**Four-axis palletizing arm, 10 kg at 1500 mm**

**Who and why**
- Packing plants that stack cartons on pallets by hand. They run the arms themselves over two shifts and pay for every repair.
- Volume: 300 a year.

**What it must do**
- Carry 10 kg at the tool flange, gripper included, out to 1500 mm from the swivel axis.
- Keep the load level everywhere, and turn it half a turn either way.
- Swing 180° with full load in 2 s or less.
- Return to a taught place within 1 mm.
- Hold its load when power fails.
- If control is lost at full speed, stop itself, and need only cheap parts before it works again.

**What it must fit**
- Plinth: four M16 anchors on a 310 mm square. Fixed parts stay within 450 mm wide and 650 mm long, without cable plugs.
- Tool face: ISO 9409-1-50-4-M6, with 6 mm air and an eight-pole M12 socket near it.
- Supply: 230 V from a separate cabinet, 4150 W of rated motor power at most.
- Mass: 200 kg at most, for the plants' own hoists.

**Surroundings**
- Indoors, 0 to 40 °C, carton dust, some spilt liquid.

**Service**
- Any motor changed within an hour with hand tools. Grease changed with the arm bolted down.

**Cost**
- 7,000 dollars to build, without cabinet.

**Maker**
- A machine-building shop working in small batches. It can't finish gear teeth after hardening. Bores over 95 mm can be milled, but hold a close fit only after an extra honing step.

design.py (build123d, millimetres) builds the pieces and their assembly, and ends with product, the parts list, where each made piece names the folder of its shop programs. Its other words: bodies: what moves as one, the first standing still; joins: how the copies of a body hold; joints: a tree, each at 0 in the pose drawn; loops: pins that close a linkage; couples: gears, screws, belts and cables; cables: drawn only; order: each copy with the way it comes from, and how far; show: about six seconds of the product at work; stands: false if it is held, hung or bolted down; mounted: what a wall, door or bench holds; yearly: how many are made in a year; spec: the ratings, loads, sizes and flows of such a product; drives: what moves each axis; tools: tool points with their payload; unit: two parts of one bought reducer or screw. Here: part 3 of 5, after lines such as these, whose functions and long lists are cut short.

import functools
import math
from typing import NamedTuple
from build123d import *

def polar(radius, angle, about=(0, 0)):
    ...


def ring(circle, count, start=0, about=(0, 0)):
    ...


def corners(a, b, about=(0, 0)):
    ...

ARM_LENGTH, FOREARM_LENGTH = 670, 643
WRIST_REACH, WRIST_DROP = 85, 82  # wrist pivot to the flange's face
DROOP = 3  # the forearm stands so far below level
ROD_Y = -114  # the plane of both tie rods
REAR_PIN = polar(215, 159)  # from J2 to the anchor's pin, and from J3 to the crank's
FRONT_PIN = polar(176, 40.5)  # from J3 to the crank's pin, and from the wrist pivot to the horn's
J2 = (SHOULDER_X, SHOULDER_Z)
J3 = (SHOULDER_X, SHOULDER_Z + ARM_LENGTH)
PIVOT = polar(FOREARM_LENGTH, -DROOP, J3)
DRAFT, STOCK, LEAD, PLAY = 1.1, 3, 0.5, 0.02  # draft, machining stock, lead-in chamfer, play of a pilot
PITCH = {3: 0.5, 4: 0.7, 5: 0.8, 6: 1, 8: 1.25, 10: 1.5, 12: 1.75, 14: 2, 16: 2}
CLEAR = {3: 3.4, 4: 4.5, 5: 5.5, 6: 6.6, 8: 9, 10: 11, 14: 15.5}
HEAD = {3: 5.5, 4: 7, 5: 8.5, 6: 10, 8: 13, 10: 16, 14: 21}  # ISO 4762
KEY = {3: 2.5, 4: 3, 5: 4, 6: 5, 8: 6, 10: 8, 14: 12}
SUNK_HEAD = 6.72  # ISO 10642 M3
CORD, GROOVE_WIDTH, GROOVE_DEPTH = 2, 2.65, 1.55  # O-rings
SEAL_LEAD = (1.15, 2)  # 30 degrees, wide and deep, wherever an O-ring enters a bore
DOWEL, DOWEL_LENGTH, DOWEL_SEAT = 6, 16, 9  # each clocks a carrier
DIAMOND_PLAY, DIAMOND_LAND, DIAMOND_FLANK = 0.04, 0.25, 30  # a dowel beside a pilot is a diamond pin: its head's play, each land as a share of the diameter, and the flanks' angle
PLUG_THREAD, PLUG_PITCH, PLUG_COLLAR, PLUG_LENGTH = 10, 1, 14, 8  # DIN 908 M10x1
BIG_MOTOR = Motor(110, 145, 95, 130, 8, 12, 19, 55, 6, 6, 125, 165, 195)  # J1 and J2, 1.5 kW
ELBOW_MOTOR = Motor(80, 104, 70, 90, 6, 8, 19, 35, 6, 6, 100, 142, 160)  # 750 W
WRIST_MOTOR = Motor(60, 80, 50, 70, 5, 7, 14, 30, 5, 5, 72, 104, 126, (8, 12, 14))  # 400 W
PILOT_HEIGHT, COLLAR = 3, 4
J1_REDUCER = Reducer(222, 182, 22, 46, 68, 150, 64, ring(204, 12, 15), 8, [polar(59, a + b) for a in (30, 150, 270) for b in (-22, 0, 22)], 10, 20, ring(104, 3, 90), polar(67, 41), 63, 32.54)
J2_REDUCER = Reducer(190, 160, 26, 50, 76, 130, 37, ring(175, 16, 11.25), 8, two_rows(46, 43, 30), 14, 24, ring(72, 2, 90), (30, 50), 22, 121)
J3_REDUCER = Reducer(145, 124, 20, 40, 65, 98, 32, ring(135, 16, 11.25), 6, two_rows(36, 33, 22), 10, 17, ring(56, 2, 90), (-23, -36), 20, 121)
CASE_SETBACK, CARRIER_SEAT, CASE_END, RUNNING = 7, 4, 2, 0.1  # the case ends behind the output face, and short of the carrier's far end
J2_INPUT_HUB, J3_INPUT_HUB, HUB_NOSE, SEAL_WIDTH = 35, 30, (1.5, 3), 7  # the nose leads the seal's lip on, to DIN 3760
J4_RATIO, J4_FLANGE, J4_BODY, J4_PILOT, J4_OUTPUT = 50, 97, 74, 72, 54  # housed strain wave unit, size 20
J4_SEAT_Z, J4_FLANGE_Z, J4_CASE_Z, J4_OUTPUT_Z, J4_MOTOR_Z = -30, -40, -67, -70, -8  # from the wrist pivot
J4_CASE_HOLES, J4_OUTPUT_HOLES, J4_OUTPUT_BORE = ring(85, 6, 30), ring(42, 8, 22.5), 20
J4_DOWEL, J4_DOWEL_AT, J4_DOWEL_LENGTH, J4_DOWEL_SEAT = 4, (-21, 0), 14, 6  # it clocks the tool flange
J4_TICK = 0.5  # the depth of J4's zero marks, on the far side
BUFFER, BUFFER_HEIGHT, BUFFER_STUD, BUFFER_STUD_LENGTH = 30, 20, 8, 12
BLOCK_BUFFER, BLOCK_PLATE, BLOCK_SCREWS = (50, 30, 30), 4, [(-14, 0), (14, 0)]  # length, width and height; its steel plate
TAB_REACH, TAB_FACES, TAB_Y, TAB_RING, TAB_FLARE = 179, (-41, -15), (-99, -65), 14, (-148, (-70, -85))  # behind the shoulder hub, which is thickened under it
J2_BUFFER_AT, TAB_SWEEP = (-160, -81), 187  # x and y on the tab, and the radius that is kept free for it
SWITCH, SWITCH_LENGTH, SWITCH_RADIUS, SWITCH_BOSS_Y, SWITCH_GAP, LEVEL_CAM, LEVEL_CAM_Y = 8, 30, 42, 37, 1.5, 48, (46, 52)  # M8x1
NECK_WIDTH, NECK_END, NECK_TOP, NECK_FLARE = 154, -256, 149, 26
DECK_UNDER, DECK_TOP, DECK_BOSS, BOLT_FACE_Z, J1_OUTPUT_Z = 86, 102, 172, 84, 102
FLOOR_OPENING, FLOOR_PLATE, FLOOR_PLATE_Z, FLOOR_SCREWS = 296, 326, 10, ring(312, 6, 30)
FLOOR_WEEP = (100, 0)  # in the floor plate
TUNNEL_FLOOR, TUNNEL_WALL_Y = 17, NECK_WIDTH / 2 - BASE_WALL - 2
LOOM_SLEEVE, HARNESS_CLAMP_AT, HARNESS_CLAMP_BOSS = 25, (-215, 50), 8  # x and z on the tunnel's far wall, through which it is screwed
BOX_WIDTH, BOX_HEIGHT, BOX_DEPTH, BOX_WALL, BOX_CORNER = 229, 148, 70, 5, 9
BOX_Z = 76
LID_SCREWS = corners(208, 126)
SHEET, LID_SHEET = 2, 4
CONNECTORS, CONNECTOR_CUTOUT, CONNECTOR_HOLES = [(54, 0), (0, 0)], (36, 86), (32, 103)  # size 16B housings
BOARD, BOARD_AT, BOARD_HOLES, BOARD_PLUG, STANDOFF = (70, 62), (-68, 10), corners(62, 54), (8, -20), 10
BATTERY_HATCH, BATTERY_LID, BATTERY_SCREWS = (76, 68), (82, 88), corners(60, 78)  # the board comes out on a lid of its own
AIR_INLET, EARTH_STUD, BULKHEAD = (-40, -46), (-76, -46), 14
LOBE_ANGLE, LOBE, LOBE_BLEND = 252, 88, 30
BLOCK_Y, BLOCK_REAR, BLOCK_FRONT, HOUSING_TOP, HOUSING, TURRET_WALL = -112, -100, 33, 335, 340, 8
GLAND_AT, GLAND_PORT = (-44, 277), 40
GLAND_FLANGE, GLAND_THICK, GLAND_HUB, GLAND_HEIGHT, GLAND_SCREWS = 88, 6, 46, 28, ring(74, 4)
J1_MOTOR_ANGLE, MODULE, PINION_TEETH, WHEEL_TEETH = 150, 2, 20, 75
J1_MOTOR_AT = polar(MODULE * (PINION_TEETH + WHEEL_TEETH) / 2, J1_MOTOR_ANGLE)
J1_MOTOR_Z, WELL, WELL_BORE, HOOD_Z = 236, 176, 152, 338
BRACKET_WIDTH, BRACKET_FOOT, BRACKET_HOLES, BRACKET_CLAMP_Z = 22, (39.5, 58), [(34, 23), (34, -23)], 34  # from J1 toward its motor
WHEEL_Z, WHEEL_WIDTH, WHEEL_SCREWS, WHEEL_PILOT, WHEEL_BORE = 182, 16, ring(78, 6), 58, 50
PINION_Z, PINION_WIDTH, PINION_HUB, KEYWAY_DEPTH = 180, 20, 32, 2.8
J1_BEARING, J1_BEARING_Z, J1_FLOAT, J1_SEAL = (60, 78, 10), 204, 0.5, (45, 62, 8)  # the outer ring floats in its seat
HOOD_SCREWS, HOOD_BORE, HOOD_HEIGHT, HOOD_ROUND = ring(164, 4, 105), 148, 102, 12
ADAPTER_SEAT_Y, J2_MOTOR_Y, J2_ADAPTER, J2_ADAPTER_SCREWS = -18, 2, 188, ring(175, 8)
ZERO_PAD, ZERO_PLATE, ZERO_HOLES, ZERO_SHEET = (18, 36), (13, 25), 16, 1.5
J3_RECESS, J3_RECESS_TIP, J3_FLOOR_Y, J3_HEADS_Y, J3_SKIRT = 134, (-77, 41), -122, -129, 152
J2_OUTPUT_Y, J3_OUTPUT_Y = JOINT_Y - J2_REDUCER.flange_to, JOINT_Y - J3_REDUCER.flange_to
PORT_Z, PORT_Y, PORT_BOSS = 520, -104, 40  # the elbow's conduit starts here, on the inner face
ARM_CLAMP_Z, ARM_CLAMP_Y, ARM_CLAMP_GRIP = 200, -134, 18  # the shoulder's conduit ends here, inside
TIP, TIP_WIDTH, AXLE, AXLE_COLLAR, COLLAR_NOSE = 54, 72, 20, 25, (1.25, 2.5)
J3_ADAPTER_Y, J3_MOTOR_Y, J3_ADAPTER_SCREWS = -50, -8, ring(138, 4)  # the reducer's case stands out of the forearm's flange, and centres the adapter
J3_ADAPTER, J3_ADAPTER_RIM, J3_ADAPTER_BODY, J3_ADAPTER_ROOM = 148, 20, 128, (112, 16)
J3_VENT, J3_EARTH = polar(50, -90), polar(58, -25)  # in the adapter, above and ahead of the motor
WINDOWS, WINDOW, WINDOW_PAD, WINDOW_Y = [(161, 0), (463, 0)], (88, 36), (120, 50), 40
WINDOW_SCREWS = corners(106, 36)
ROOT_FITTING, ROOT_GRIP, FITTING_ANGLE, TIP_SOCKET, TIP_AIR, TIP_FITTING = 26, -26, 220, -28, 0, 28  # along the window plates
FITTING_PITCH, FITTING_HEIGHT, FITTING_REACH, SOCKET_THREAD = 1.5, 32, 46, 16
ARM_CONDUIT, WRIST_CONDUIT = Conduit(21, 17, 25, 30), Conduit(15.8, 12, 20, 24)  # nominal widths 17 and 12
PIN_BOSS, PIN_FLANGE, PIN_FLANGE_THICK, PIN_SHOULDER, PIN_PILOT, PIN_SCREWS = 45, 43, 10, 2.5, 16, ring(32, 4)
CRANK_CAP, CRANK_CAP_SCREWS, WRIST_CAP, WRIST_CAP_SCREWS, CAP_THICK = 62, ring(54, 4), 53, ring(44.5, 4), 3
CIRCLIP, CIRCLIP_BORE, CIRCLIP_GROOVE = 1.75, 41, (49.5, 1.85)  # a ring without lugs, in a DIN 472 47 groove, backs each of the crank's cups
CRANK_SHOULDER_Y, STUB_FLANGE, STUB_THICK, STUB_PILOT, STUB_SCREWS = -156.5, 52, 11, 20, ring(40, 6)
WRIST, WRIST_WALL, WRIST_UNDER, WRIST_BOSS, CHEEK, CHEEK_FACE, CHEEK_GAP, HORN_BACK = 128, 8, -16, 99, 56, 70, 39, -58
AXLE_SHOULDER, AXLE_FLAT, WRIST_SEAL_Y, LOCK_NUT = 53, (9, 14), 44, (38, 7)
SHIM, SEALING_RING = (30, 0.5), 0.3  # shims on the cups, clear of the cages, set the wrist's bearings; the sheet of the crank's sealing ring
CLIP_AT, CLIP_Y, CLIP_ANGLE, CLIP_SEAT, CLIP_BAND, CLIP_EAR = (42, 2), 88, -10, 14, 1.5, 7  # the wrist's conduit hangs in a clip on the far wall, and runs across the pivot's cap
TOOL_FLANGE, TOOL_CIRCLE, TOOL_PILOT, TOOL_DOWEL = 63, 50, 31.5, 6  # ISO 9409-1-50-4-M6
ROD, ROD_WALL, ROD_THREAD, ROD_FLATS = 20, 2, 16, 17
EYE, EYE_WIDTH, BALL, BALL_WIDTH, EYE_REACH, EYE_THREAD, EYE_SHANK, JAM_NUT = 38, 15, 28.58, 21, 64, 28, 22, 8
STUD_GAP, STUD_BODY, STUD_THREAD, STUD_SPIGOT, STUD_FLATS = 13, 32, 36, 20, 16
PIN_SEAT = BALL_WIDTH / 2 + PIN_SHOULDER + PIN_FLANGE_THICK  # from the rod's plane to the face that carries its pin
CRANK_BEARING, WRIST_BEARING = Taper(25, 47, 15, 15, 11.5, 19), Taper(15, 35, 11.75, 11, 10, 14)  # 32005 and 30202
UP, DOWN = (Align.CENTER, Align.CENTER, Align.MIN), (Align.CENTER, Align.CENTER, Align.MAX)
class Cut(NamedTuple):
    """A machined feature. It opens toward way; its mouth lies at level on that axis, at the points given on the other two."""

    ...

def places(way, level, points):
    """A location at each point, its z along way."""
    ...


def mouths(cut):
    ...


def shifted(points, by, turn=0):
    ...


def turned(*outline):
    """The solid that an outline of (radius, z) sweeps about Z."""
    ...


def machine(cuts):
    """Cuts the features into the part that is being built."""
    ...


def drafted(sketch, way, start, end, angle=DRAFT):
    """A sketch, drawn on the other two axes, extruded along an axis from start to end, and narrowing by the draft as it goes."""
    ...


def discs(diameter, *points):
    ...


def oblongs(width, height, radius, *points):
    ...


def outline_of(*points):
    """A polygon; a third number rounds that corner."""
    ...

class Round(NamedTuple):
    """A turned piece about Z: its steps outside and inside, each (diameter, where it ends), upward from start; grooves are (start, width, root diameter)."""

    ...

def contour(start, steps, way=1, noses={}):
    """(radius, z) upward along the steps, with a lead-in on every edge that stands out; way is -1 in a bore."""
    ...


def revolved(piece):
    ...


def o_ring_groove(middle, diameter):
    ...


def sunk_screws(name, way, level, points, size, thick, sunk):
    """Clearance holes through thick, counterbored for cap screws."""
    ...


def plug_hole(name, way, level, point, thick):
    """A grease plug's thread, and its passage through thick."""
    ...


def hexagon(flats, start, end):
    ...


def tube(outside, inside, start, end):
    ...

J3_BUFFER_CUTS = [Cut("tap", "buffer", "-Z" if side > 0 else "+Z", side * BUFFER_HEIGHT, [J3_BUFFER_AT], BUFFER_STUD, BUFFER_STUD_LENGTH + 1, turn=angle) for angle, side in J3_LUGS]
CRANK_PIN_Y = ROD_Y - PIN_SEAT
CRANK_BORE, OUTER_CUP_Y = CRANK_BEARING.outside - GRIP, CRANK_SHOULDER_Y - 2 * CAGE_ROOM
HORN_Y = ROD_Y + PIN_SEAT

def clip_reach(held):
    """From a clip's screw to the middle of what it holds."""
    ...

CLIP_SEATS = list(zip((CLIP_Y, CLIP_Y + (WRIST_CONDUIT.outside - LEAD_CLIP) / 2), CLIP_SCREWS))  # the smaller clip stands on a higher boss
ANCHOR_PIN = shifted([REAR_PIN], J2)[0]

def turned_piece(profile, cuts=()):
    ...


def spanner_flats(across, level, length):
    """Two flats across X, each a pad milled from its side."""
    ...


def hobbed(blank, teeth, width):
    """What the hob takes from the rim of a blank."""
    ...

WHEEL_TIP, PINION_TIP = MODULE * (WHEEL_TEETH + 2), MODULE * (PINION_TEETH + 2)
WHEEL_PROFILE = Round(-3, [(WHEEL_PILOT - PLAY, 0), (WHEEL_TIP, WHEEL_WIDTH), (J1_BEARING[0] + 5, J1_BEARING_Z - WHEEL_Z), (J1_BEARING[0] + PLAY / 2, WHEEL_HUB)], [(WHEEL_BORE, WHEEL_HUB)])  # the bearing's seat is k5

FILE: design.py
WHEEL_CUTS = sunk_screws("gear screws", "+Z", WHEEL_WIDTH, WHEEL_SCREWS, 6, WHEEL_WIDTH, 6)


def make_centre_gear():
    with BuildPart() as gear:
        add(revolved(WHEEL_PROFILE))
        add(hobbed(WHEEL_TIP, WHEEL_TEETH, WHEEL_WIDTH), mode=Mode.SUBTRACT)
        machine(WHEEL_CUTS)
    return gear.part


PINION_LENGTH = J1_MOTOR_Z - COLLAR - PINION_Z
PINION_PROFILE = Round(0, [(PINION_TIP, PINION_WIDTH), (PINION_HUB, PINION_LENGTH)], [(BIG_MOTOR.shaft, PINION_LENGTH)])


def keyway(motor, start, end):
    """DIN 6885, along +x."""
    return Pos(0, 0, start) * Box(motor.shaft / 2 + KEYWAY_DEPTH, motor.key, end - start, align=(Align.MIN, Align.CENTER, Align.MIN), mode=Mode.PRIVATE)


def make_pinion():
    with BuildPart() as gear:
        add(revolved(PINION_PROFILE))
        add([hobbed(PINION_TIP, PINION_TEETH, PINION_WIDTH), keyway(BIG_MOTOR, 0, PINION_LENGTH)], mode=Mode.SUBTRACT)
    return gear.part


# Each adapter centres its motor on the reducer: J2's by a spigot (g6) in the honed seat that also holds the case, J3's by a turned recess (H7) on the case itself
ADAPTER_SPIGOT, ADAPTER_PLAY, J3_RECESS_DEPTH = 8, 0.04, J3_OUTPUT_Y + J3_REDUCER.length - CASE_END - J3_ADAPTER_Y + 0.5
J3_ADAPTER_GROOVE = J3_REDUCER.body + 2 * GROOVE_DEPTH  # at the recess's mouth, where the forearm's flange closes it


def adapter_bore(thick, motor, seal):
    """The steps toward the motor, which stands on the face at thick."""
    return [(seal[1] - 8, thick - PILOT_HEIGHT - 2 - SEAL_WIDTH), (seal[1], thick - PILOT_HEIGHT - 1), (motor.pilot, thick)]


def adapter_cuts(thick, rim, screws, size, motor):
    return [Cut("drill", "adapter screws", "+Z", rim, screws, CLEAR[size], rim, through=True), Cut("tap", "motor screws", "+Z", thick, ring(motor.circle, 4, 45), motor.screw, 15)]


J2_SEAL, J3_SEAL, WRIST_SEAL = (J2_INPUT_HUB, 52, SEAL_WIDTH), (J3_INPUT_HUB, 47, SEAL_WIDTH), (AXLE_COLLAR, WRIST_BEARING.outside, SEAL_WIDTH)
J2_ADAPTER_THICK, J3_ADAPTER_THICK = J2_MOTOR_Y - ADAPTER_SEAT_Y, J3_MOTOR_Y - J3_ADAPTER_Y
J2_ADAPTER_PROFILE = Round(-ADAPTER_SPIGOT, [(J2_REDUCER.body - ADAPTER_PLAY, 0), (J2_ADAPTER, J2_ADAPTER_THICK)], adapter_bore(J2_ADAPTER_THICK, BIG_MOTOR, J2_SEAL),
                           [o_ring_groove(-ADAPTER_SPIGOT / 2, J2_REDUCER.body)])
J3_ADAPTER_PROFILE = Round(0, [(J3_ADAPTER, J3_ADAPTER_RIM), (J3_ADAPTER_BODY, J3_ADAPTER_THICK)],
                           [(J3_ADAPTER_GROOVE, GROOVE_WIDTH), (J3_REDUCER.body - PLAY + ADAPTER_PLAY, J3_RECESS_DEPTH), J3_ADAPTER_ROOM, *adapter_bore(J3_ADAPTER_THICK, ELBOW_MOTOR, J3_SEAL)])
J2_ADAPTER_CUTS = adapter_cuts(J2_ADAPTER_THICK, J2_ADAPTER_THICK, J2_ADAPTER_SCREWS, 6, BIG_MOTOR)
J3_ADAPTER_CUTS = [*adapter_cuts(J3_ADAPTER_THICK, J3_ADAPTER_RIM, J3_ADAPTER_SCREWS, 5, ELBOW_MOTOR), *plug_hole("grease outlet", "+Z", J3_ADAPTER_THICK, J3_VENT, J3_ADAPTER_THICK - J3_ADAPTER_ROOM[1]),
                   Cut("tap", "earth screw", "+Z", J3_ADAPTER_THICK, [J3_EARTH], 5, 10)]


def make_shoulder_adapter():
    return turned_piece(J2_ADAPTER_PROFILE, J2_ADAPTER_CUTS)


def make_elbow_adapter():
    return turned_piece(J3_ADAPTER_PROFILE, J3_ADAPTER_CUTS)


GLAND_BORE = ARM_CONDUIT.thread + 5
GLAND_PROFILE = Round(-4, [(GLAND_PORT - 5 * PLAY, 0), (GLAND_FLANGE, GLAND_THICK), (GLAND_HUB, GLAND_HEIGHT)], [(GLAND_BORE, GLAND_HEIGHT - 14), (ARM_CONDUIT.thread, GLAND_HEIGHT)])  # M25x1.5
GLAND_CUTS = sunk_screws("gland screws", "+Z", GLAND_THICK, GLAND_SCREWS, 5, GLAND_THICK, 2)


def make_gland_flange():
    return turned_piece(GLAND_PROFILE, GLAND_CUTS)


PIN_END = PIN_SEAT + BALL_WIDTH / 2  # the washer's face, where the ball ends
PIN_PROFILE = Round(-6, [(PIN_PILOT - PLAY, 0), (PIN_FLANGE, PIN_FLANGE_THICK), (ROD, PIN_FLANGE_THICK + PIN_SHOULDER), (ROD_THREAD - PLAY, PIN_END - 0.3)])
PIN_CUTS = [*sunk_screws("pin screws", "+Z", PIN_FLANGE_THICK, PIN_SCREWS, 4, PIN_FLANGE_THICK, 4.5), Cut("tap", "end screw", "+Z", PIN_END - 0.3, [(0, 0)], 8, 16)]


def make_rod_pin():
    return turned_piece(PIN_PROFILE, PIN_CUTS)


STUB_SHOULDER = J3_HEADS_Y - CRANK_SHOULDER_Y - CRANK_BEARING.width - SEALING_RING
STUB_NUT = J3_HEADS_Y - OUTER_CUP_Y + CRANK_BEARING.width
STUB_END = STUB_NUT + LOCK_NUT[1] + 0.5
STUB_SPIGOT = 14  # it closes the J3 grease room
STUB_SEAT = CRANK_BEARING.bore + PLAY / 2  # k5, for the cones
STUB_PROFILE = Round(-STUB_SPIGOT, [(STUB_PILOT - PLAY, 0), (STUB_FLANGE, STUB_THICK), (CRANK_BEARING.bore + 5, STUB_SHOULDER), (STUB_SEAT, STUB_NUT), (CRANK_BEARING.bore, STUB_END)],
                     grooves=[o_ring_groove(-STUB_SPIGOT / 2, STUB_PILOT), (STUB_NUT - 2, 2.5, 22.7)])  # M25x1.5
STUB_CUTS = sunk_screws("stub axle screws", "+Z", STUB_THICK, STUB_SCREWS, 5, STUB_THICK, 5.5)


def make_stub_axle():
    return turned_piece(STUB_PROFILE, STUB_CUTS)


AXLE_END = AXLE_SHOULDER + WRIST_BEARING.cone
AXLE_SEAT = WRIST_BEARING.bore + PLAY / 2  # m5, for the cones
# The axle's collar bears on one face of the forearm's tip and a ring on the other; the cones bear on both, so the wrist is held sideways
AXLE_PROFILE = Round(-AXLE_END, [(AXLE_SEAT, -AXLE_SHOULDER), (AXLE_COLLAR, -TIP_WIDTH / 2), (AXLE - PLAY, AXLE_SHOULDER - LEAD), (AXLE_SEAT, AXLE_END)],
                     noses={-AXLE_SHOULDER: COLLAR_NOSE})
AXLE_CUTS = [Cut("pad", "set screw flat", "+X", AXLE_FLAT[0], [(0, 0)], (2 * AXLE, AXLE_FLAT[1]), over=AXLE / 2 - AXLE_FLAT[0])]


def make_wrist_axle():
    return turned_piece(AXLE_PROFILE, AXLE_CUTS)


def cap_cuts(screws):
    return [Cut("drill", "cap screws", "+Z", CAP_THICK, screws, CLEAR[3], CAP_THICK, through=True), Cut("sink", "cap screw heads", "+Z", CAP_THICK, screws, SUNK_HEAD)]


CUP_BACK = AXLE_SHOULDER + WRIST_BEARING.width  # the wrist caps bear on the bearings' outer rings here, through the shims
CRANK_CAP_PROFILE = Round(-3, [(CRANK_BEARING.outside - 5 * PLAY, 0), (CRANK_CAP, CAP_THICK)], [(LOCK_NUT[0] + 4, 1), (0, CAP_THICK)])
WRIST_CAP_PROFILE = Round(CUP_BACK + SHIM[1] - CHEEK_FACE, [(WRIST_BEARING.outside - 5 * PLAY, 0), (WRIST_CAP, CAP_THICK)], [(WRIST_BEARING.outside - 6, -3), (0, CAP_THICK)])
CRANK_CAP_CUTS, WRIST_CAP_CUTS = cap_cuts(CRANK_CAP_SCREWS), cap_cuts(WRIST_CAP_SCREWS)


def make_crank_cap():
    return turned_piece(CRANK_CAP_PROFILE, CRANK_CAP_CUTS)


def make_wrist_cap():
    return turned_piece(WRIST_CAP_PROFILE, WRIST_CAP_CUTS)


# The tool flange's face lies on z = 0 and looks down: ISO 9409-1-50-4-M6
FLANGE_THICK = WRIST_DROP + J4_OUTPUT_Z
FLANGE_PROFILE = Round(0, [(TOOL_FLANGE, FLANGE_THICK), (J4_OUTPUT_BORE - PLAY, FLANGE_THICK + 3)], [(TOOL_PILOT, 6), (0, FLANGE_THICK + 3)])
FLANGE_CUTS = [
    *sunk_screws("flange screws", "-Z", 0, J4_OUTPUT_HOLES, 4, FLANGE_THICK, 4.5),
    Cut("ream", "tool dowel", "-Z", 0, [(TOOL_CIRCLE / 2, 0)], TOOL_DOWEL, FLANGE_THICK, through=True),
    Cut("tap", "tool screws", "-Z", 0, ring(TOOL_CIRCLE, 4, 45), 6, FLANGE_THICK, through=True),
    Cut("ream", "reducer dowel", "-Z", 0, [J4_DOWEL_AT], J4_DOWEL - PLAY, FLANGE_THICK, through=True),
    Cut("tick", "zero mark", "+Y", TOOL_FLANGE / 2, [(0, FLANGE_THICK / 2)], FLANGE_THICK + 2, J4_TICK),
]


def make_tool_flange():
    return turned_piece(FLANGE_PROFILE, FLANGE_CUTS)


# ======== Tie rods: a tube with a threaded stud welded into each end, one right-handed and one left-handed
TUBE_END = EYE_REACH + STUD_GAP + STUD_BODY  # from the eye's centre
STUD_PROFILE = Round(-STUD_BODY - STUD_SPIGOT, [(ROD - 2 * ROD_WALL - 0.3, -STUD_BODY), (ROD, 0), (ROD_THREAD, STUD_THREAD)], grooves=[(0, 4, 13)])  # M16
STUD_CUTS = spanner_flats(ROD_FLATS, -STUD_FLATS / 2 - 5, STUD_FLATS)


def make_rod_stud():
    return turned_piece(STUD_PROFILE, STUD_CUTS)


def rod_tube(centres):
    with BuildPart() as piece:
        with BuildSketch():
            Circle(ROD / 2)
            Circle(ROD / 2 - ROD_WALL, mode=Mode.SUBTRACT)
        extrude(amount=centres - 2 * TUBE_END)
    return piece.part


def make_rear_tube():
    return rod_tube(ARM_LENGTH)


def make_upper_tube():
    return rod_tube(FOREARM_LENGTH)


# ======== Sheet pieces
class Sheet(NamedTuple):
    """A flat piece: a rounded rectangle or a disc, with round holes (diameter, points), windows (size, points) and tapped holes (size, points)."""

    size: tuple  # width, height and corner radius, or the diameter alone
    thick: float
    holes: list
    windows: list = []
    threads: list = []


def sheet_piece(sheet):
    with BuildPart() as piece:
        with BuildSketch():
            RectangleRounded(*sheet.size) if len(sheet.size) > 1 else Circle(sheet.size[0] / 2)
            for size, points in sheet.holes + sheet.threads:
                with Locations(*points):
                    Circle(size / 2, mode=Mode.SUBTRACT)
            for size, points in sheet.windows:
                with Locations(*points):
                    RectangleRounded(*size, mode=Mode.SUBTRACT)
        extrude(amount=sheet.thick)
    return piece.part


CONNECTOR_SCREWS = [p for at in CONNECTORS for p in corners(*CONNECTOR_HOLES, at)]
BOARD_POSTS, BATTERY_LID_SCREWS = shifted(BOARD_HOLES, BOARD_AT), shifted(BATTERY_SCREWS, BOARD_AT)
CONNECTOR_SHEET = Sheet((BOX_WIDTH - 2, BOX_HEIGHT - 2, BOX_CORNER - 1), LID_SHEET, [(CLEAR[5], LID_SCREWS + [EARTH_STUD]), (BULKHEAD + 0.3, [AIR_INLET])],
                        [((*CONNECTOR_CUTOUT, 1), CONNECTORS), ((*BATTERY_HATCH, 3), [BOARD_AT])], [(4, CONNECTOR_SCREWS + BATTERY_LID_SCREWS)])
BATTERY_SHEET = Sheet((*BATTERY_LID, 5), LID_SHEET, [(CLEAR[4], BATTERY_SCREWS)], threads=[(3, BOARD_HOLES)])
FLOOR_SHEET = Sheet((FLOOR_PLATE,), SHEET, [(CLEAR[5], FLOOR_SCREWS + [FLOOR_WEEP])])
ROOT_SHEET = Sheet((WINDOW_PAD[0] - 2, WINDOW_PAD[1] - 2, 7), SHEET, [(CLEAR[4], WINDOW_SCREWS), (ARM_CONDUIT.thread + 0.3, [(ROOT_FITTING, 0), (ROOT_GRIP, 0)])])
TIP_SHEET = Sheet(ROOT_SHEET.size, SHEET, [(CLEAR[4], WINDOW_SCREWS), (SOCKET_THREAD + 0.3, [(TIP_SOCKET, 0)]), (BULKHEAD + 0.3, [(TIP_AIR, 0)]), (WRIST_CONDUIT.thread + 0.3, [(TIP_FITTING, 0)])])
ZERO_PLATE_SHEET = Sheet((*ZERO_PLATE, 1.5), ZERO_SHEET, [(CLEAR[3], [(0, ZERO_HOLES / 2), (0, -ZERO_HOLES / 2)])])
TICK = (ZERO_PLATE[0] - 4, 0.3, 0.3)  # engraved: length, width, depth
BOARD_SHEET = Sheet((*BOARD, 2), 1.6, [(3.2, BOARD_HOLES), (2.65, [(-23.25, 18), (23.25, 6)])])  # the small holes take the cell holder's pegs


def make_connector_plate():
    return sheet_piece(CONNECTOR_SHEET)


def make_battery_lid():
    return sheet_piece(BATTERY_SHEET)


def make_floor_plate():
    return sheet_piece(FLOOR_SHEET)


def make_root_plate():
    return sheet_piece(ROOT_SHEET)


def make_tip_plate():
    return sheet_piece(TIP_SHEET)


def make_battery_board():
    return sheet_piece(BOARD_SHEET)


def make_zero_plate():
    with BuildPart() as plate:
        add(sheet_piece(ZERO_PLATE_SHEET))
        with Locations((ZERO_PLATE[0] / 2, 0, ZERO_SHEET)):
            Box(*TICK, align=(Align.MAX, Align.CENTER, Align.MAX), mode=Mode.SUBTRACT)
    return plate.part


# ======== Harness bracket: it stands on the J1 motor's face, with J1 on its z axis and the motor toward +x
def clamp_rise(held):
    """From a clamp's seat to its middle."""
    return HARNESS_CLAMP_BOSS + CLAMP_SHELL + held / 2


CLAMP_SHELL, CLAMP_EARS, CLAMP_WIDTH = 4, (4, 2), 20  # the band with its lining; the ears of shell and cap
HARNESS_RISE = clamp_rise(LOOM_SLEEVE)
BRACKET_BEND, BRACKET_HEIGHT = 2, BRACKET_CLAMP_Z + 10
BRACKET_HEEL = HARNESS_RISE + SHEET + BRACKET_BEND  # where the bend leaves the foot


def bracket_foot():
    reach, half = BRACKET_FOOT[0], BRACKET_FOOT[1] / 2
    return outline_of((BRACKET_HEEL, -half, 2), (reach, -half, 2), (reach, half, 2), (BRACKET_HEEL, half, 2))


def make_harness_bracket():
    face, back = HARNESS_RISE, HARNESS_RISE + SHEET
    with BuildPart() as bracket:
        side = outline_of((face, BRACKET_HEIGHT), (face, 0, SHEET + BRACKET_BEND), (BRACKET_HEEL + 2, 0), (BRACKET_HEEL + 2, SHEET), (back, SHEET, BRACKET_BEND), (back, BRACKET_HEIGHT))
        extrude(Plane.XZ * side, BRACKET_WIDTH / 2, both=True)
        extrude(bracket_foot(), SHEET, dir=(0, 0, 1))
        machine([Cut("drill", "bracket screws", "+Z", SHEET, BRACKET_HOLES, CLEAR[5], SHEET, through=True), Cut("drill", "clamp screw", "+X", back, [(0, BRACKET_CLAMP_Z)], CLEAR[6], SHEET, through=True)])
    return bracket.part


# ======== J1 motor hood: spun, with its crown's inside on z = 0 and its brim toward +z
HOOD_BEND = 2


def make_motor_hood():
    with BuildPart() as hood:
        with BuildSketch(Plane.XZ) as wall:
            inner, brim = HOOD_BORE / 2, WELL / 2 - 1
            Polygon((0, 0), (inner, 0), (inner, HOOD_HEIGHT), (brim, HOOD_HEIGHT), (brim, HOOD_HEIGHT - SHEET), (inner + SHEET, HOOD_HEIGHT - SHEET), (inner + SHEET, -SHEET), (0, -SHEET), align=None)
            for corner, radius in (((inner, 0), HOOD_ROUND), ((inner + SHEET, -SHEET), HOOD_ROUND + SHEET), ((inner, HOOD_HEIGHT), HOOD_BEND + SHEET), ((inner + SHEET, HOOD_HEIGHT - SHEET), HOOD_BEND)):
                fillet(wall.vertices().sort_by_distance(corner)[0], radius)
        revolve(axis=Axis.Z)
        with Locations(*[(x, y, HOOD_HEIGHT) for x, y in HOOD_SCREWS]):
            Cylinder(CLEAR[4] / 2, SHEET, align=DOWN, mode=Mode.SUBTRACT)
    return hood.part


# ======== Bought servo motors: the flange's face on z = 0, the shaft toward -z, the sockets on +x
def motor_section(motor, inset=0):
    """The square body, with its corners hollowed for the screws."""
    room, hole = HEAD[motor.screw] / 2 + 1.5, motor.circle / 2 / math.sqrt(2)
    with BuildSketch(mode=Mode.PRIVATE) as section:
        Rectangle(motor.side - 2 * inset, motor.side - 2 * inset)
        with Locations(*corners(motor.side, motor.side)):
            RectangleRounded(*[2 * (motor.side / 2 - hole + room)] * 2, room, mode=Mode.SUBTRACT)
    return section.sketch


def socket_mouth(motor, encoder):
    """Where a lead leaves the power or the encoder plug, toward the flange."""
    high, wide, _ = motor.socket
    return ((motor.side + high) / 2, (wide / 2 + 2) * (1 if encoder else -1), motor.brake + 1 if encoder else motor.stator)


def socket(motor, encoder):
    (x, y, z), (high, wide, long) = socket_mouth(motor, encoder), motor.socket
    return drafted(oblongs(high + 4, wide, 2, (x - 2, y)), "Z", z, z + long, 0)


def rotor_sizes(motor):
    """Diameters of the stator, the magnets and the journals."""
    return round(0.88 * motor.side), round(0.5 * motor.side), motor.shaft + 6


@functools.cache
def make_motor_housing(motor):
    stator, _, journal = rotor_sizes(motor)
    with BuildPart() as housing:
        with BuildSketch():
            Rectangle(motor.side, motor.side)
            Circle(motor.diagonal / 2, mode=Mode.INTERSECT)
            with Locations(*ring(motor.circle, 4, 45)):
                Circle(CLEAR[motor.screw] / 2, mode=Mode.SUBTRACT)
        extrude(amount=motor.flange)
        add(drafted(motor_section(motor), "Z", motor.flange, motor.brake, 0) + socket(motor, False))
        add(revolved(Round(-PILOT_HEIGHT, [(motor.pilot - PLAY, 1)])))
        for size, start, end in ((journal + RUNNING, -PILOT_HEIGHT, motor.brake), (stator, motor.flange + 4, motor.stator - 8), (stator, motor.stator, motor.brake - 4)):
            with Locations((0, 0, start)):
                Cylinder(size / 2, end - start, align=UP, mode=Mode.SUBTRACT)
    return housing.part


@functools.cache
def make_motor_stator(motor):
    """The laminations, with the winding's heads at both ends."""
    stator, magnets, _ = rotor_sizes(motor)
    with BuildPart() as winding:
        add(revolved(Round(motor.flange + 6, [(stator - 6, motor.flange + 16), (stator, motor.stator - 20), (stator - 6, motor.stator - 10)], [(magnets + 1, motor.stator - 10)])))
    return winding.part


@functools.cache
def make_motor_brake(motor):
    stator, magnets, _ = rotor_sizes(motor)
    with BuildPart() as brake:
        add(tube(stator, magnets, motor.stator, motor.brake - 4))
        add(tube(stator - 12, magnets, motor.stator + 4, motor.stator + 10), mode=Mode.SUBTRACT)  # the rotor's disc runs here
    return brake.part


@functools.cache
def make_motor_encoder(motor):
    with BuildPart() as encoder:
        add(drafted(motor_section(motor, 0.5), "Z", motor.brake, motor.length, 0))
        chamfer(encoder.edges().group_by(Axis.Z)[-1], 1.5)
        add(socket(motor, True))
        with Locations((0, 0, motor.brake)):
            Cylinder(rotor_sizes(motor)[0] / 2, motor.length - motor.brake - 4, align=UP, mode=Mode.SUBTRACT)
        add(tube(rotor_sizes(motor)[0], 11, motor.brake + 9, motor.brake + 10.6))  # its board, over the code disc
    return encoder.part


@functools.cache
def make_motor_rotor(motor):
    stator, magnets, journal = rotor_sizes(motor)
    front, back = motor.flange + 4 + RUNNING, motor.stator - 8 - RUNNING
    steps = [(motor.shaft - PLAY / 2, -COLLAR), (journal, front), (journal + 6, motor.flange + 16), (magnets, motor.stator - 20), (journal + 6, back), (journal, motor.stator + 4.2),
             (stator - 13, motor.stator + 9.8), (journal, motor.brake + 1), (10, motor.brake + 5), (magnets, motor.brake + 8)]
    with BuildPart() as rotor:
        add(revolved(Round(-motor.shaft_length, steps)))
        with BuildSketch(Plane.YZ.offset(motor.shaft / 2 - 3)):
            with Locations((0, -(motor.shaft_length + COLLAR) / 2)):
                SlotOverall(motor.shaft_length - COLLAR - 6, motor.key - PLAY, rotation=90)
        extrude(amount=3 + KEYWAY_DEPTH - 0.4)
        machine([Cut("tap", "end screw", "-Z", -motor.shaft_length, [(0, 0)], motor.end_screw, 16)])
    return rotor.part


# ======== Bought cycloidal reducers: the output face on z = 0; teeth and pins are not drawn
def posts(reducer):
    return shifted(reducer.cranks, (0, 0), 180 / len(reducer.cranks))


def planet(reducer):
    return 2 * math.hypot(*reducer.cranks[0]) - reducer.pinion - 0.6


def crank_pin(reducer):
    return round(reducer.carrier / 8)


def case_seal(reducer):
    return reducer.flange_to + 7


@functools.cache
def make_reducer_case(index):
    r = REDUCERS[index]
    end = r.length - CASE_END
    with BuildPart() as case:
        add(revolved(Round(CASE_SETBACK, [(r.body - PLAY, r.flange_from), (r.flange, r.flange_to), (r.body - PLAY, end)],
                           [(r.carrier + RUNNING, r.flange_from + RUNNING), (r.carrier - 6, r.flange_to - RUNNING), (r.carrier + RUNNING, end)], [o_ring_groove(case_seal(r), r.body)], {end: SEAL_LEAD})))
        machine([Cut("drill", "case screws", "+Z", r.flange_to, r.case_holes, CLEAR[r.case_screw], r.flange_to - r.flange_from, through=True)])
    return case.part


@functools.cache
def make_reducer_carrier(index):
    r = REDUCERS[index]
    with BuildPart() as carrier:
        for start, end in ((0, r.flange_from), (r.flange_to, r.length)):
            add(revolved(Round(start, [(r.carrier - PLAY, end)], [(r.bore, end)])))
        add(drafted(discs(crank_pin(r) + 2, *posts(r)), "Z", r.flange_from, r.flange_to, 0))
        add(drafted(discs(planet(r) + 2, *r.cranks), "Z", 0, 14, 0) + drafted(discs(crank_pin(r), *r.cranks), "Z", 14, r.length - 4, 0), mode=Mode.SUBTRACT)
        machine([Cut("bore", "output threads", "-Z", 0, r.output_holes, r.output_screw, r.output_thread), Cut("seat", "dowel", "-Z", 0, [r.dowel], DOWEL, DOWEL_SEAT)])
    return carrier.part


@functools.cache
def make_reducer_discs(index):
    """The two cycloid discs on their crank shafts, each with its planet wheel."""
    r = REDUCERS[index]
    middle = (r.flange_from + r.flange_to) / 2
    with BuildPart() as cranked:
        with BuildSketch(mode=Mode.PRIVATE) as disc:
            Circle(r.carrier / 2 - 3.5)
            Circle(r.bore / 2 + 2, mode=Mode.SUBTRACT)
            with Locations(*posts(r)):
                Circle(crank_pin(r) / 2 + 4, mode=Mode.SUBTRACT)
        add(drafted(disc.sketch, "Z", r.flange_from + 0.5, middle - 0.5, 0) + drafted(disc.sketch, "Z", middle + 0.5, r.flange_to - 0.5, 0))
        add(drafted(discs(crank_pin(r), *r.cranks), "Z", 12, r.length - 4, 0) + drafted(discs(planet(r), *r.cranks), "Z", 3, 12, 0))
    return cranked.part


REDUCERS = {1: J1_REDUCER, 2: J2_REDUCER, 3: J3_REDUCER}
INPUT_FLOOR = 14  # under the head of the screw that draws an input gear onto its motor


def make_hollow_input():
    """J1's input, which carries the centre gear."""
    r, top = J1_REDUCER, WHEEL_Z - J1_OUTPUT_Z
    with BuildPart() as sleeve:
        add(revolved(Round(2, [(r.pinion, 14), (r.bore - RUNNING, r.length + RUNNING), (92, top)], [(WHEEL_BORE, top - 4), (WHEEL_PILOT, top)])))
        machine([Cut("tap", "gear screws", "+Z", top, WHEEL_SCREWS, 6, top - r.length, through=True)])
    return sleeve.part


def make_input_gear(reducer, motor, hub, face):
    """The motor's flange lies at the height face."""
    floor, end = face - motor.shaft_length - 1, face - COLLAR
    with BuildPart() as gear:
        add(revolved(Round(2, [(reducer.pinion, 16), (hub, end)], [(HEAD[motor.end_screw] + 2, floor - INPUT_FLOOR), (CLEAR[motor.end_screw], floor), (motor.shaft, end)], noses={end: HUB_NOSE})))
        add(keyway(motor, floor, end), mode=Mode.SUBTRACT)
    return gear.part


# ======== Bought strain wave unit, at the wrist's heights
J4_CUP, J4_RACE = 52, (62, -62, -54)  # the flexspline; the crossed roller bearing's diameter and heights
J4_CASE_SUNK, J4_SCREW_Z = 5, J4_MOTOR_Z - WRIST_MOTOR.shaft_length - 6


def make_wave_case():
    with BuildPart() as case:
        add(revolved(Round(J4_CASE_Z, [(J4_BODY, J4_FLANGE_Z - 14), (J4_BODY - 2, J4_FLANGE_Z - 13), (J4_BODY, J4_FLANGE_Z), (J4_FLANGE, J4_SEAT_Z), (J4_PILOT - PLAY, J4_SEAT_Z + 3.5)],
                           [(J4_OUTPUT + 0.4, J4_RACE[1] - RUNNING), (J4_RACE[0] + RUNNING, J4_RACE[2] + RUNNING), (J4_OUTPUT + 2, J4_FLANGE_Z), (J4_CUP + 0.4, J4_SEAT_Z + 3.5)])))
        add(drafted(discs(HEAD[3], *ring(J4_BODY - 7.5, 16)), "Z", J4_CASE_Z - 2.5, J4_CASE_Z, 0))  # the heads of its own screws
        machine(sunk_screws("case screws", "-Z", J4_FLANGE_Z, J4_CASE_HOLES, 5, J4_SEAT_Z - J4_FLANGE_Z, J4_CASE_SUNK))
        machine([Cut("tick", "zero mark", "+Y", J4_BODY / 2, [(0, J4_CASE_Z + 4)], 10, J4_TICK)])  # scribed over the flange's, when the arm is first set
    return case.part


def make_wave_output():
    with BuildPart() as output:
        add(revolved(Round(J4_OUTPUT_Z, [(J4_OUTPUT, J4_RACE[1]), (J4_RACE[0], J4_RACE[2]), (J4_CUP, J4_SEAT_Z)], [(J4_OUTPUT_BORE, J4_RACE[2] - 1), (J4_CUP - 1.6, J4_SEAT_Z)])))
        machine([Cut("tap", "flange screws", "-Z", J4_OUTPUT_Z, J4_OUTPUT_HOLES, 4, 10), Cut("seat", "dowel", "-Z", J4_OUTPUT_Z, [J4_DOWEL_AT], J4_DOWEL, J4_DOWEL_SEAT + 2)])
    return output.part

def make_wave_generator():
    floor, end = J4_MOTOR_Z - WRIST_MOTOR.shaft_length - 1, J4_MOTOR_Z - COLLAR
    with BuildPart() as cam:
        add(revolved(Round(J4_SCREW_Z, [(26, J4_FLANGE_Z), (J4_CUP - 1.8, J4_SEAT_Z - 1), (26, end)], [(CLEAR[WRIST_MOTOR.end_screw], floor), (WRIST_MOTOR.shaft, end)])))
        add(keyway(WRIST_MOTOR, floor, end), mode=Mode.SUBTRACT)
    return cam.part


# ======== Bought bearings and seals
def raceway(bearing, z):
    """The radius of a taper roller bearing's outer raceway."""
    return bearing.outside / 2 - 0.2 * (bearing.outside - bearing.bore) + 0.26 * z


@functools.cache
def make_taper_cup(b):
    with BuildPart() as cup:
        add(turned((raceway(b, 0), 0), (b.outside / 2 - 0.6, 0), (b.outside / 2, 0.6), (b.outside / 2, b.cup), (raceway(b, b.cup), b.cup)))
    return cup.part


@functools.cache
def make_taper_cone(b):
    """The inner ring with its rollers."""
    roller, low, high = 0.2 * (b.outside - b.bore), b.width - 0.87 * b.cone, b.width - 0.22 * b.cone
    track = [raceway(b, z) - roller + 0.1 for z in (low, high)]
    with BuildPart() as cone:
        add(turned((b.bore / 2, b.width - b.cone), (track[0], b.width - b.cone), (track[0], low), (track[1], high), (track[1], b.width), (b.bore / 2 + 0.6, b.width), (b.bore / 2, b.width - 0.6)))
        with PolarLocations(raceway(b, (low + high) / 2) - roller / 2 - 0.1, b.rollers):
            with Locations((0, 0, (low + high) / 2)):
                Cylinder(roller / 2 - 0.02, high - low - 1, rotation=(0, math.degrees(math.atan(0.26)), 0))
    return cone.part


def make_sealing_ring():
    """It is clamped behind the cone, and its rim runs on the cup's face."""
    b, r = CRANK_BEARING, CRANK_BEARING.outside / 2 - 0.5
    inside = [(b.bore / 2, b.width), (r - 3.5, b.width), (r - SEALING_RING, b.cup + 1), (r - SEALING_RING, b.cup + 0.05)]
    with BuildPart() as shield:
        add(turned(*inside, (r, b.cup + 0.05), (r, b.cup + 1.1), (r - 3.4, b.width + SEALING_RING), (b.bore / 2, b.width + SEALING_RING)))
    return shield.part


def make_axle_ring():
    """A needle bearing's inner ring, on which the far seal runs."""
    return turned_piece(Round(TIP_WIDTH / 2, [(AXLE_COLLAR, AXLE_SHOULDER)], [(AXLE, AXLE_SHOULDER)], noses={TIP_WIDTH / 2: COLLAR_NOSE, AXLE_SHOULDER: COLLAR_NOSE}))


def make_thin_outer_ring():
    bore, outside, width = J1_BEARING
    with BuildPart() as outer:
        add(revolved(Round(0, [(outside, width)], [(outside - 6.3, width)])))
        with Locations((0, 0, width / 2)):
            Torus((bore + outside) / 4, 2.3, mode=Mode.SUBTRACT)
    return outer.part


def make_thin_inner_ring():
    """With its balls."""
    bore, outside, width = J1_BEARING
    with BuildPart() as inner:
        add(revolved(Round(0, [(bore + 6.3, width)], [(bore, width)])))
        with Locations((0, 0, width / 2)):
            with PolarLocations((bore + outside) / 4, 28):
                Sphere(2.25)
    return inner.part


@functools.cache
def make_shaft_seal(size):
    """Its air side lies on z = 0."""
    r, rim, w = size[0] / 2, size[1] / 2, size[2]
    with BuildPart() as seal:
        add(turned((rim - 0.6, 0), (rim, 0.7), (rim, w - 0.7), (rim - 0.6, w), (rim - 2, w), (rim - 2, 2), (r + 2.5, 2), (r + 2.5, w - 0.4), (r + 1.6, w - 0.4), (r, w - 2), (r + 1.4, 2), (r + 1.5, 0)))
    return seal.part


@functools.cache
def make_o_ring(bore):
    """As it lies in its groove, inside that bore."""
    with BuildPart() as seal:
        Torus(bore / 2 - GROOVE_DEPTH + CORD / 2, CORD / 2)
    return seal.part


@functools.cache
def make_rod_end():
    with BuildPart() as body:
        Cylinder(EYE / 2, EYE_WIDTH, rotation=(90, 0, 0))
        fillet(body.edges().filter_by(GeomType.CIRCLE), 2)
        add([tube(EYE_SHANK - 0.2, 0, -EYE_REACH, -BALL / 2 - 2), hexagon(EYE_SHANK, -EYE_REACH, -EYE_REACH + 8)])
        add(tube(ROD_THREAD, 0, -EYE_REACH, EYE_THREAD - EYE_REACH), mode=Mode.SUBTRACT)
        Sphere(BALL / 2 + 0.03, rotation=(90, 0, 0), mode=Mode.SUBTRACT)
    return body.part


@functools.cache
def make_rod_ball():
    with BuildPart() as ball:
        Sphere(BALL / 2, rotation=(90, 0, 0))
        Box(2 * BALL, BALL_WIDTH, 2 * BALL, mode=Mode.INTERSECT)
        add(Rot(90, 0, 0) * turned((0, -BALL), *contour(-BALL_WIDTH / 2, [(ROD_THREAD, BALL_WIDTH / 2)], -1), (0, BALL)), mode=Mode.SUBTRACT)
    return ball.part


# ======== Bought fasteners
@functools.cache
def make_cap_screw(d, length):
    """ISO 4762."""
    head, lead = HEAD[d] / 2, PITCH[d] / 2
    with BuildPart() as screw:
        add(turned((0, -length), (d / 2 - lead, -length), (d / 2, lead - length), (d / 2, 0), (head, 0), (head, 0.9 * d), (head - 0.1 * d, d), (0, d)))
        add(hexagon(KEY[d], 0.45 * d, d), mode=Mode.SUBTRACT)
    return screw.part


@functools.cache
def make_sunk_screw(d, length):
    """ISO 10642 M3."""
    with BuildPart() as screw:
        add(turned((0, -length), (d / 2 - 0.3, -length), (d / 2, 0.3 - length), (d / 2, (d - SUNK_HEAD) / 2), (SUNK_HEAD / 2, 0), (0, 0)))
        add(hexagon(2, -1.3, 0), mode=Mode.SUBTRACT)
    return screw.part


@functools.cache
def make_button_screw(d, length):
    """ISO 7380 M3."""
    with BuildPart() as screw:
        add(turned((0, -length), (d / 2 - 0.3, -length), (d / 2, 0.3 - length), (d / 2, 0), (2.85, 0), (2.85, 0.3), (2.3, 1.05), (1.3, 1.65), (0, 1.65)))
        add(hexagon(2, 0.6, 1.65), mode=Mode.SUBTRACT)
    return screw.part


@functools.cache
def make_set_screw(d, length):
    """ISO 4026."""
    with BuildPart() as screw:
        add(revolved(Round(-length, [(d, 0)])))
        add(hexagon(d / 2, -6, 0), mode=Mode.SUBTRACT)
    return screw.part


@functools.cache
def make_nut(d, flats, high):
    with BuildPart() as nut:
        add(hexagon(flats, 0, high))
        add(turned((d / 2, 0), (flats / 2 - 0.1, 0), (0.6 * flats, 0.05 * flats), (0.6 * flats, high - 0.05 * flats), (flats / 2 - 0.1, high), (d / 2, high)), mode=Mode.INTERSECT)
    return nut.part


def make_lock_nut():
    """KM5, self-locking."""
    with BuildPart() as nut:
        add(revolved(Round(0, [(CRANK_BEARING.bore + 6, 1.5), (LOCK_NUT[0], LOCK_NUT[1])], [(CRANK_BEARING.bore, LOCK_NUT[1])])))
        with PolarLocations(LOCK_NUT[0] / 2, 4):
            Box(4, 5, 3 * LOCK_NUT[1], mode=Mode.SUBTRACT)
    return nut.part


def make_circlip(groove, thick):
    """DIN 472, as it sits in its groove."""
    r = groove[0] / 2
    with BuildPart() as clip:
        with BuildSketch():
            Circle(r)
            with Locations((0.04 * r, 0)):
                Circle(0.86 * r, mode=Mode.SUBTRACT)
            with Locations(*[polar(0.83 * r, a) for a in (-22, 22)]):
                Circle(0.105 * r)
                Circle(0.05 * r, mode=Mode.SUBTRACT)
            Polygon((0, 0), polar(2 * r, -15), polar(2 * r, 15), align=None, mode=Mode.SUBTRACT)
        extrude(amount=thick)
    return clip.part


def make_plain_circlip():
    """Of even width and without lugs, as it sits in its groove; the cup bears on z = 0."""
    with BuildPart() as clip:
        with BuildSketch():
            Circle(CIRCLIP_GROOVE[0] / 2)
            Circle(CIRCLIP_BORE / 2, mode=Mode.SUBTRACT)
            Polygon((0, 0), *[polar(CIRCLIP_GROOVE[0], a) for a in (-15, 15)], align=None, mode=Mode.SUBTRACT)
        extrude(amount=-CIRCLIP)
    return clip.part


@functools.cache
def make_washer(bore, outside, thick):
    with BuildPart() as washer:
        add(tube(outside, bore, 0, thick))
    return washer.part


def make_dowel(d, length):
    with BuildPart() as pin:
        add(revolved(Round(0, [(d, length)])))
    return pin.part


def make_diamond_pin(d, length, head):
    """Its round shank is pressed in with x toward the pilot; the head then bears on its two lands only, and clocks without fighting the pilot."""
    size, land, slope = d - DIAMOND_PLAY, DIAMOND_LAND * d, math.tan(math.radians(DIAMOND_FLANK))
    tip = (math.sqrt(size**2 - land**2) + land / slope) / 2
    with BuildPart() as pin:
        add(revolved(Round(0, [(d, length - head), (size, length)])))
        with BuildSketch(Plane.XY.offset(length - head)):
            Circle(d)
            Polygon((tip * slope, 0), (0, tip), (-tip * slope, 0), (0, -tip), align=None, mode=Mode.SUBTRACT)
        extrude(amount=head, mode=Mode.SUBTRACT)
    return pin.part


@functools.cache
def make_buffer():
    """Its plate seats on z = 0."""
    with BuildPart() as buffer:
        add(turned((0, 0), (BUFFER / 2, 0), (BUFFER / 2, BUFFER_HEIGHT, 2), (0, BUFFER_HEIGHT)))
        add(revolved(Round(-BUFFER_STUD_LENGTH, [(BUFFER_STUD, 1)])))
    return buffer.part


def make_block_buffer():
    """Its plate seats on z = 0."""
    with BuildPart() as block:
        Box(*BLOCK_BUFFER, align=UP)
        fillet(block.edges().group_by(Axis.Z)[1:][0] + block.edges().group_by(Axis.Z)[-1], 2)
        machine(sunk_screws("block screws", "+Z", BLOCK_BUFFER[2], BLOCK_SCREWS, 6, BLOCK_BUFFER[2], BLOCK_BUFFER[2] - BLOCK_PLATE))
    return block.part


def make_level_switch():
    """Its sensing face lies on z = 0, and its lead leaves the other end."""
    with BuildPart() as switch:
        add(revolved(Round(-SWITCH_LENGTH, [(SWITCH, 0)])))
    return switch.part


def make_standoff():
    with BuildPart() as post:
        add([hexagon(5.5, 0, STANDOFF), tube(3, 0, -LID_SHEET, 0)])
        add(tube(3, 0, STANDOFF - 6, STANDOFF), mode=Mode.SUBTRACT)
    return post.part


@functools.cache
def make_grease_plug():
    with BuildPart() as plug:
        add(revolved(Round(-PLUG_LENGTH, [(PLUG_THREAD, 0), (PLUG_COLLAR, 3)])))
        add(hexagon(5, -2, 3), mode=Mode.SUBTRACT)
    return plug.part


# ======== Bought fittings: each seats on z = 0, with its thread toward -z
# Each is made of two halves that close round the leads, so that the plugs need not pass it; the seam is not drawn
FITTING_STUB = 11  # the thread's length


def conduit_nut(c, start):
    """The cap nut that grips the conduit."""
    return [hexagon(c.outside + 9, start, start + 7), revolved(Round(start, [(c.outside + 8, start + 16), (c.outside + 5, start + 22)]))]


@functools.cache
def make_conduit_gland():
    c = ARM_CONDUIT
    with BuildPart() as gland:
        add([tube(c.thread, 0, -FITTING_STUB, 0), hexagon(c.nut + 2, 0, 6), tube(c.outside + 6, 0, 6, 10), *conduit_nut(c, 10)])
        add([tube(c.bore, 0, -FITTING_STUB, 12), tube(c.outside + 0.4, 0, 12, FITTING_HEIGHT)], mode=Mode.SUBTRACT)
    return gland.part


ELBOW_RISE, ELBOW_BEND = 24, 22  # the height of its mouth, which looks along +x, and its bend's radius


def make_conduit_elbow(c):
    mouth, foot = Pos(0, 0, ELBOW_RISE) * Rot(0, 90, 0), ELBOW_RISE - ELBOW_BEND
    with BuildPart() as elbow:
        with BuildSketch(Plane.XY.offset(foot)):
            Circle(c.bore / 2 + 3.5)
            Circle(c.bore / 2, mode=Mode.SUBTRACT)
        revolve(axis=Axis((ELBOW_BEND, 0, foot), (0, 1, 0)), revolution_arc=90)
        with BuildPart():
            add([tube(c.thread, 0, -FITTING_STUB, 0), hexagon(c.nut + 2, 0, foot), mouth * tube(c.outside + 6, 0, ELBOW_BEND, FITTING_REACH - 20), *[mouth * s for s in conduit_nut(c, FITTING_REACH - 22)]])
            add([tube(c.bore, 0, -FITTING_STUB, foot), mouth * tube(c.bore, 0, ELBOW_BEND, FITTING_REACH), mouth * tube(c.outside + 0.4, 0, FITTING_REACH - 20, FITTING_REACH)], mode=Mode.SUBTRACT)
    return elbow.part


GRIP_HEIGHT, GRIP_LEADS = 24, [(-2, 2), (2.5, -2.5), (3, 3), (-3, -3)]


def make_cord_grip():
    """Its cap squeezes a slit insert onto the sheaths of two leads and onto two earth wires; the insert is not drawn"""
    c = ARM_CONDUIT
    with BuildPart() as grip:
        add([tube(c.thread, 0, -FITTING_STUB, 0), hexagon(c.nut, 0, 5), tube(c.thread, 0, 5, 9), hexagon(c.nut - 1, 9, 18), turned((0, 18), (14, 18), (12, GRIP_HEIGHT, 4), (0, GRIP_HEIGHT))])
        add([tube(c.bore, 0, -FITTING_STUB, 9), tube(12, 0, 9, GRIP_HEIGHT)], mode=Mode.SUBTRACT)
    return grip.part


def clip_rise(held):
    return held / 2 + CLIP_BAND + 0.2


def make_clip(held):
    """DIN 3016: its screw stands on z, and what it holds runs along x."""
    along = Pos(0, clip_reach(held), clip_rise(held)) * Rot(0, 90, 0)
    with BuildPart() as clip:
        add([along * tube(held + 2 * CLIP_BAND, 0, -6, 6), *drafted(oblongs(11.8, clip_reach(held) + 6, 3, (0, clip_reach(held) / 2 - 3)), "Z", 0, CLIP_BAND, 0)])
        add([along * tube(held, 0, -6, 6), tube(CLEAR[5], 0, 0, CLIP_BAND)], mode=Mode.SUBTRACT)
    return clip.part


def clamp_screws(held):
    return [(0, side * (held / 2 + CLAMP_SHELL + 5.5)) for side in (1, -1)]


@functools.cache
def make_clamp_half(held, cap):
    """The lined shell on its boss nut, or the cap; what they hold runs through along x."""
    rise, along = clamp_rise(held), Pos(0, 0, clamp_rise(held)) * Rot(0, 90, 0)
    ear = rise + CLAMP_EARS[1] if cap else rise - CLAMP_EARS[0]
    with BuildPart() as half:
        add(along * tube(held + 2 * CLAMP_SHELL, 0, -CLAMP_WIDTH / 2, CLAMP_WIDTH / 2))
        split(bisect_by=Plane.XY.offset(rise), keep=Keep.TOP if cap else Keep.BOTTOM)
        add(drafted(oblongs(CLAMP_WIDTH - 2, held + 30, 3), "Z", rise, ear, 0))
        if not cap:
            add(hexagon(13, 0, HARNESS_CLAMP_BOSS + 2))
            add(tube(6, 0, 0, HARNESS_CLAMP_BOSS), mode=Mode.SUBTRACT)
        add([along * tube(held, 0, -CLAMP_WIDTH, CLAMP_WIDTH), *drafted(discs(CLEAR[5] if cap else 5, *clamp_screws(held)), "Z", rise, ear, 0)], mode=Mode.SUBTRACT)
    return half.part


BUSH_LENGTH, BUSH_RIM = 17, 2


@functools.cache
def make_cable_bush(hole):
    """Its rim, with a rounded mouth, seats on z = 0, and its neck lies toward +z."""
    r = hole / 2
    with BuildPart() as bush:
        add(turned((r - 2.5, -BUSH_RIM, 2.5), (r + 1.5, -BUSH_RIM, 0.5), (r + 1.5, 0), (r, 0), (r, BUSH_LENGTH - LEAD), (r - LEAD, BUSH_LENGTH), (r - 2.5, BUSH_LENGTH, 1.5)))
    return bush.part


BULKHEAD_INSIDE = 19


@functools.cache
def make_air_bulkhead():
    with BuildPart() as union:
        add([revolved(Round(-BULKHEAD_INSIDE, [(11, -16), (BULKHEAD, 0), (13, 10), (11, 13)])), hexagon(17, 0, 5)])
        add(tube(6.2, 0, -BULKHEAD_INSIDE, 13), mode=Mode.SUBTRACT)
    return union.part


def make_tool_socket():
    """M12, eight contacts."""
    with BuildPart() as shell:
        add([revolved(Round(-15, [(SOCKET_THREAD, 0), (15, 4)])), hexagon(19, 0, 2.5)])
        add(tube(12, 8.2, -5, 4), mode=Mode.SUBTRACT)
        add(drafted(discs(1, (0, 0), *ring(5.5, 7)), "Z", -2, 4, 0), mode=Mode.SUBTRACT)
    return shell.part


CONNECTOR_FLANGE, CONNECTOR_INSIDE = 4, 20


def make_connector(rows):
    """A size 16B bulkhead housing with its insert, of four contacts a row, and both levers."""
    with BuildPart() as housing:
        add(drafted(oblongs(43, 113, 4), "Z", 0, CONNECTOR_FLANGE, 0) + drafted(oblongs(43, 93, 4), "Z", CONNECTOR_FLANGE, 29, 0))
        add(drafted(oblongs(37, 87, 2), "Z", 8, 29, 0), mode=Mode.SUBTRACT)
        add(drafted(oblongs(34, 84, 2), "Z", -CONNECTOR_INSIDE, 24, 0))
        with Locations((0, 0, 24)):
            with GridLocations(6, 6.5, 4, rows):
                Hole(1.5, 12)
        with Locations((0, 0, 18)):
            with GridLocations(45, 56, 2, 2):
                Box(2, 16, 20)
        machine([Cut("drill", "screws", "+Z", CONNECTOR_FLANGE, corners(*CONNECTOR_HOLES), CLEAR[4], CONNECTOR_FLANGE, through=True)])
    return housing.part


# ======== Where everything stands, in the arm's own frame
def facing(way, level, point=(0, 0), turn=0):
    return places(way, level, [point])[0] * Rot(0, 0, turn)


def radial(point, level):
    """At a point round the z axis, with x along its radius."""
    return Pos(*point, level) * Rot(0, 0, math.degrees(math.atan2(point[1], point[0])))


FLIP = Rot(180, 0, 0)
BOX_AT = facing("+X", NECK_END - BOX_DEPTH, (0, BOX_Z))
ARM_AT = Pos(J2[0], 0, J2[1])
CRANK_AT = Pos(J3[0], 0, J3[1])
FOREARM_AT = CRANK_AT * Rot(0, DROOP, 0)
WRIST_AT = Pos(PIVOT[0], 0, PIVOT[1])
J4_AT = WRIST_AT * Pos(WRIST_REACH, 0, 0)
MESH = Rot(0, 0, J1_MOTOR_ANGLE)  # a tooth of the centre gear looks at the pinion
J1_GEAR_AT = Pos(0, 0, WHEEL_Z) * MESH
J1_DRIVE_AT, J2_DRIVE_AT, J3_DRIVE_AT = Pos(0, 0, J1_OUTPUT_Z), facing("+Y", J2_OUTPUT_Y, J2), facing("+Y", J3_OUTPUT_Y, J3)
J3_CASE_AT = FOREARM_AT * facing("+Y", J3_OUTPUT_Y)
J2_ADAPTER_AT, J3_ADAPTER_AT = facing("+Y", ADAPTER_SEAT_Y, J2, -LOBE_ANGLE), FOREARM_AT * facing("+Y", J3_ADAPTER_Y)
MOTORS = {
    "J1": (BIG_MOTOR, facing("+Z", J1_MOTOR_Z, J1_MOTOR_AT, J1_MOTOR_ANGLE + 180)),
    "J2": (BIG_MOTOR, J2_ADAPTER_AT * Pos(0, 0, J2_ADAPTER_THICK)),
    "J3": (ELBOW_MOTOR, J3_ADAPTER_AT * Pos(0, 0, J3_ADAPTER_THICK)),
    "J4": (WRIST_MOTOR, J4_AT * facing("+Z", J4_MOTOR_Z, turn=90)),
}
J1_ROTOR_AT = MOTORS["J1"][1] * Rot(0, 0, 180 / PINION_TEETH)
HOOD_AT = facing("+Z", HOOD_Z + HOOD_HEIGHT, J1_MOTOR_AT) * FLIP * Rot(0, 0, -30)
GLAND_FLANGE_AT = facing("-Y", BLOCK_Y, GLAND_AT)
STUB_AT = facing("-Y", J3_HEADS_Y, J3)
CRANK_BEARINGS = [facing("+Y", CRANK_SHOULDER_Y, J3), facing("-Y", OUTER_CUP_Y, J3)]
CHEEKS = [WRIST_AT * facing(way, 0) for way in ("-Y", "+Y")]
WRIST_BEARINGS = [cheek * Pos(0, 0, CUP_BACK) * FLIP for cheek in CHEEKS]
PIN_POINTS = [ANCHOR_PIN, *shifted([REAR_PIN, FRONT_PIN], J3), *shifted([FRONT_PIN], PIVOT)]  # anchor, crank rear, crank front, horn
PINS = [facing(way, level, at) for (way, level), at in zip((("-Y", HORN_Y), ("+Y", CRANK_PIN_Y), ("+Y", CRANK_PIN_Y), ("-Y", HORN_Y)), PIN_POINTS)]
EYES = [Pos(x, ROD_Y, z) * Rot(0, turn, 0) for (x, z), turn in zip(PIN_POINTS, (180, 0, DROOP - 90, DROOP + 90))]  # each shank looks along its rod, toward -z
ROOT_AT, TIP_PLATE_AT = (FOREARM_AT * facing("+Y", WINDOW_Y + SHEET, at) for at in WINDOWS)
ELBOW_FITTING_AT = ROOT_AT * Pos(ROOT_FITTING, 0, 0) * Rot(0, 0, -FITTING_ANGLE)
PORT_AT = ARM_AT * facing("+Y", PORT_Y, (0, PORT_Z))
CLIPS = [WRIST_AT * facing("+Y", y, at, -CLIP_ANGLE) for y, at in CLIP_SEATS]  # of the conduit, and of the leads
BRACKET_AT = Pos(0, 0, J1_MOTOR_Z) * MESH
HARNESS_CLAMPS = [facing("-Y", TUNNEL_WALL_Y, HARNESS_CLAMP_AT), BRACKET_AT * facing("-X", HARNESS_RISE, (0, BRACKET_CLAMP_Z), 90)]  # in the base, and on the turret
CONDUIT_CLAMP_AT = ARM_AT * facing("-Y", ARM_CLAMP_Y, (0, ARM_CLAMP_Z), 90)
CLAMPS = [*[(at, LOOM_SLEEVE) for at in HARNESS_CLAMPS], (CONDUIT_CLAMP_AT, ARM_CONDUIT.outside)]
BUFFERS = [ARM_AT * facing("-Z", TAB_FACES[0], J2_BUFFER_AT), *[FOREARM_AT * mouths(cut)[0] for cut in J3_BUFFER_CUTS]]  # J2 back, J3 down and up
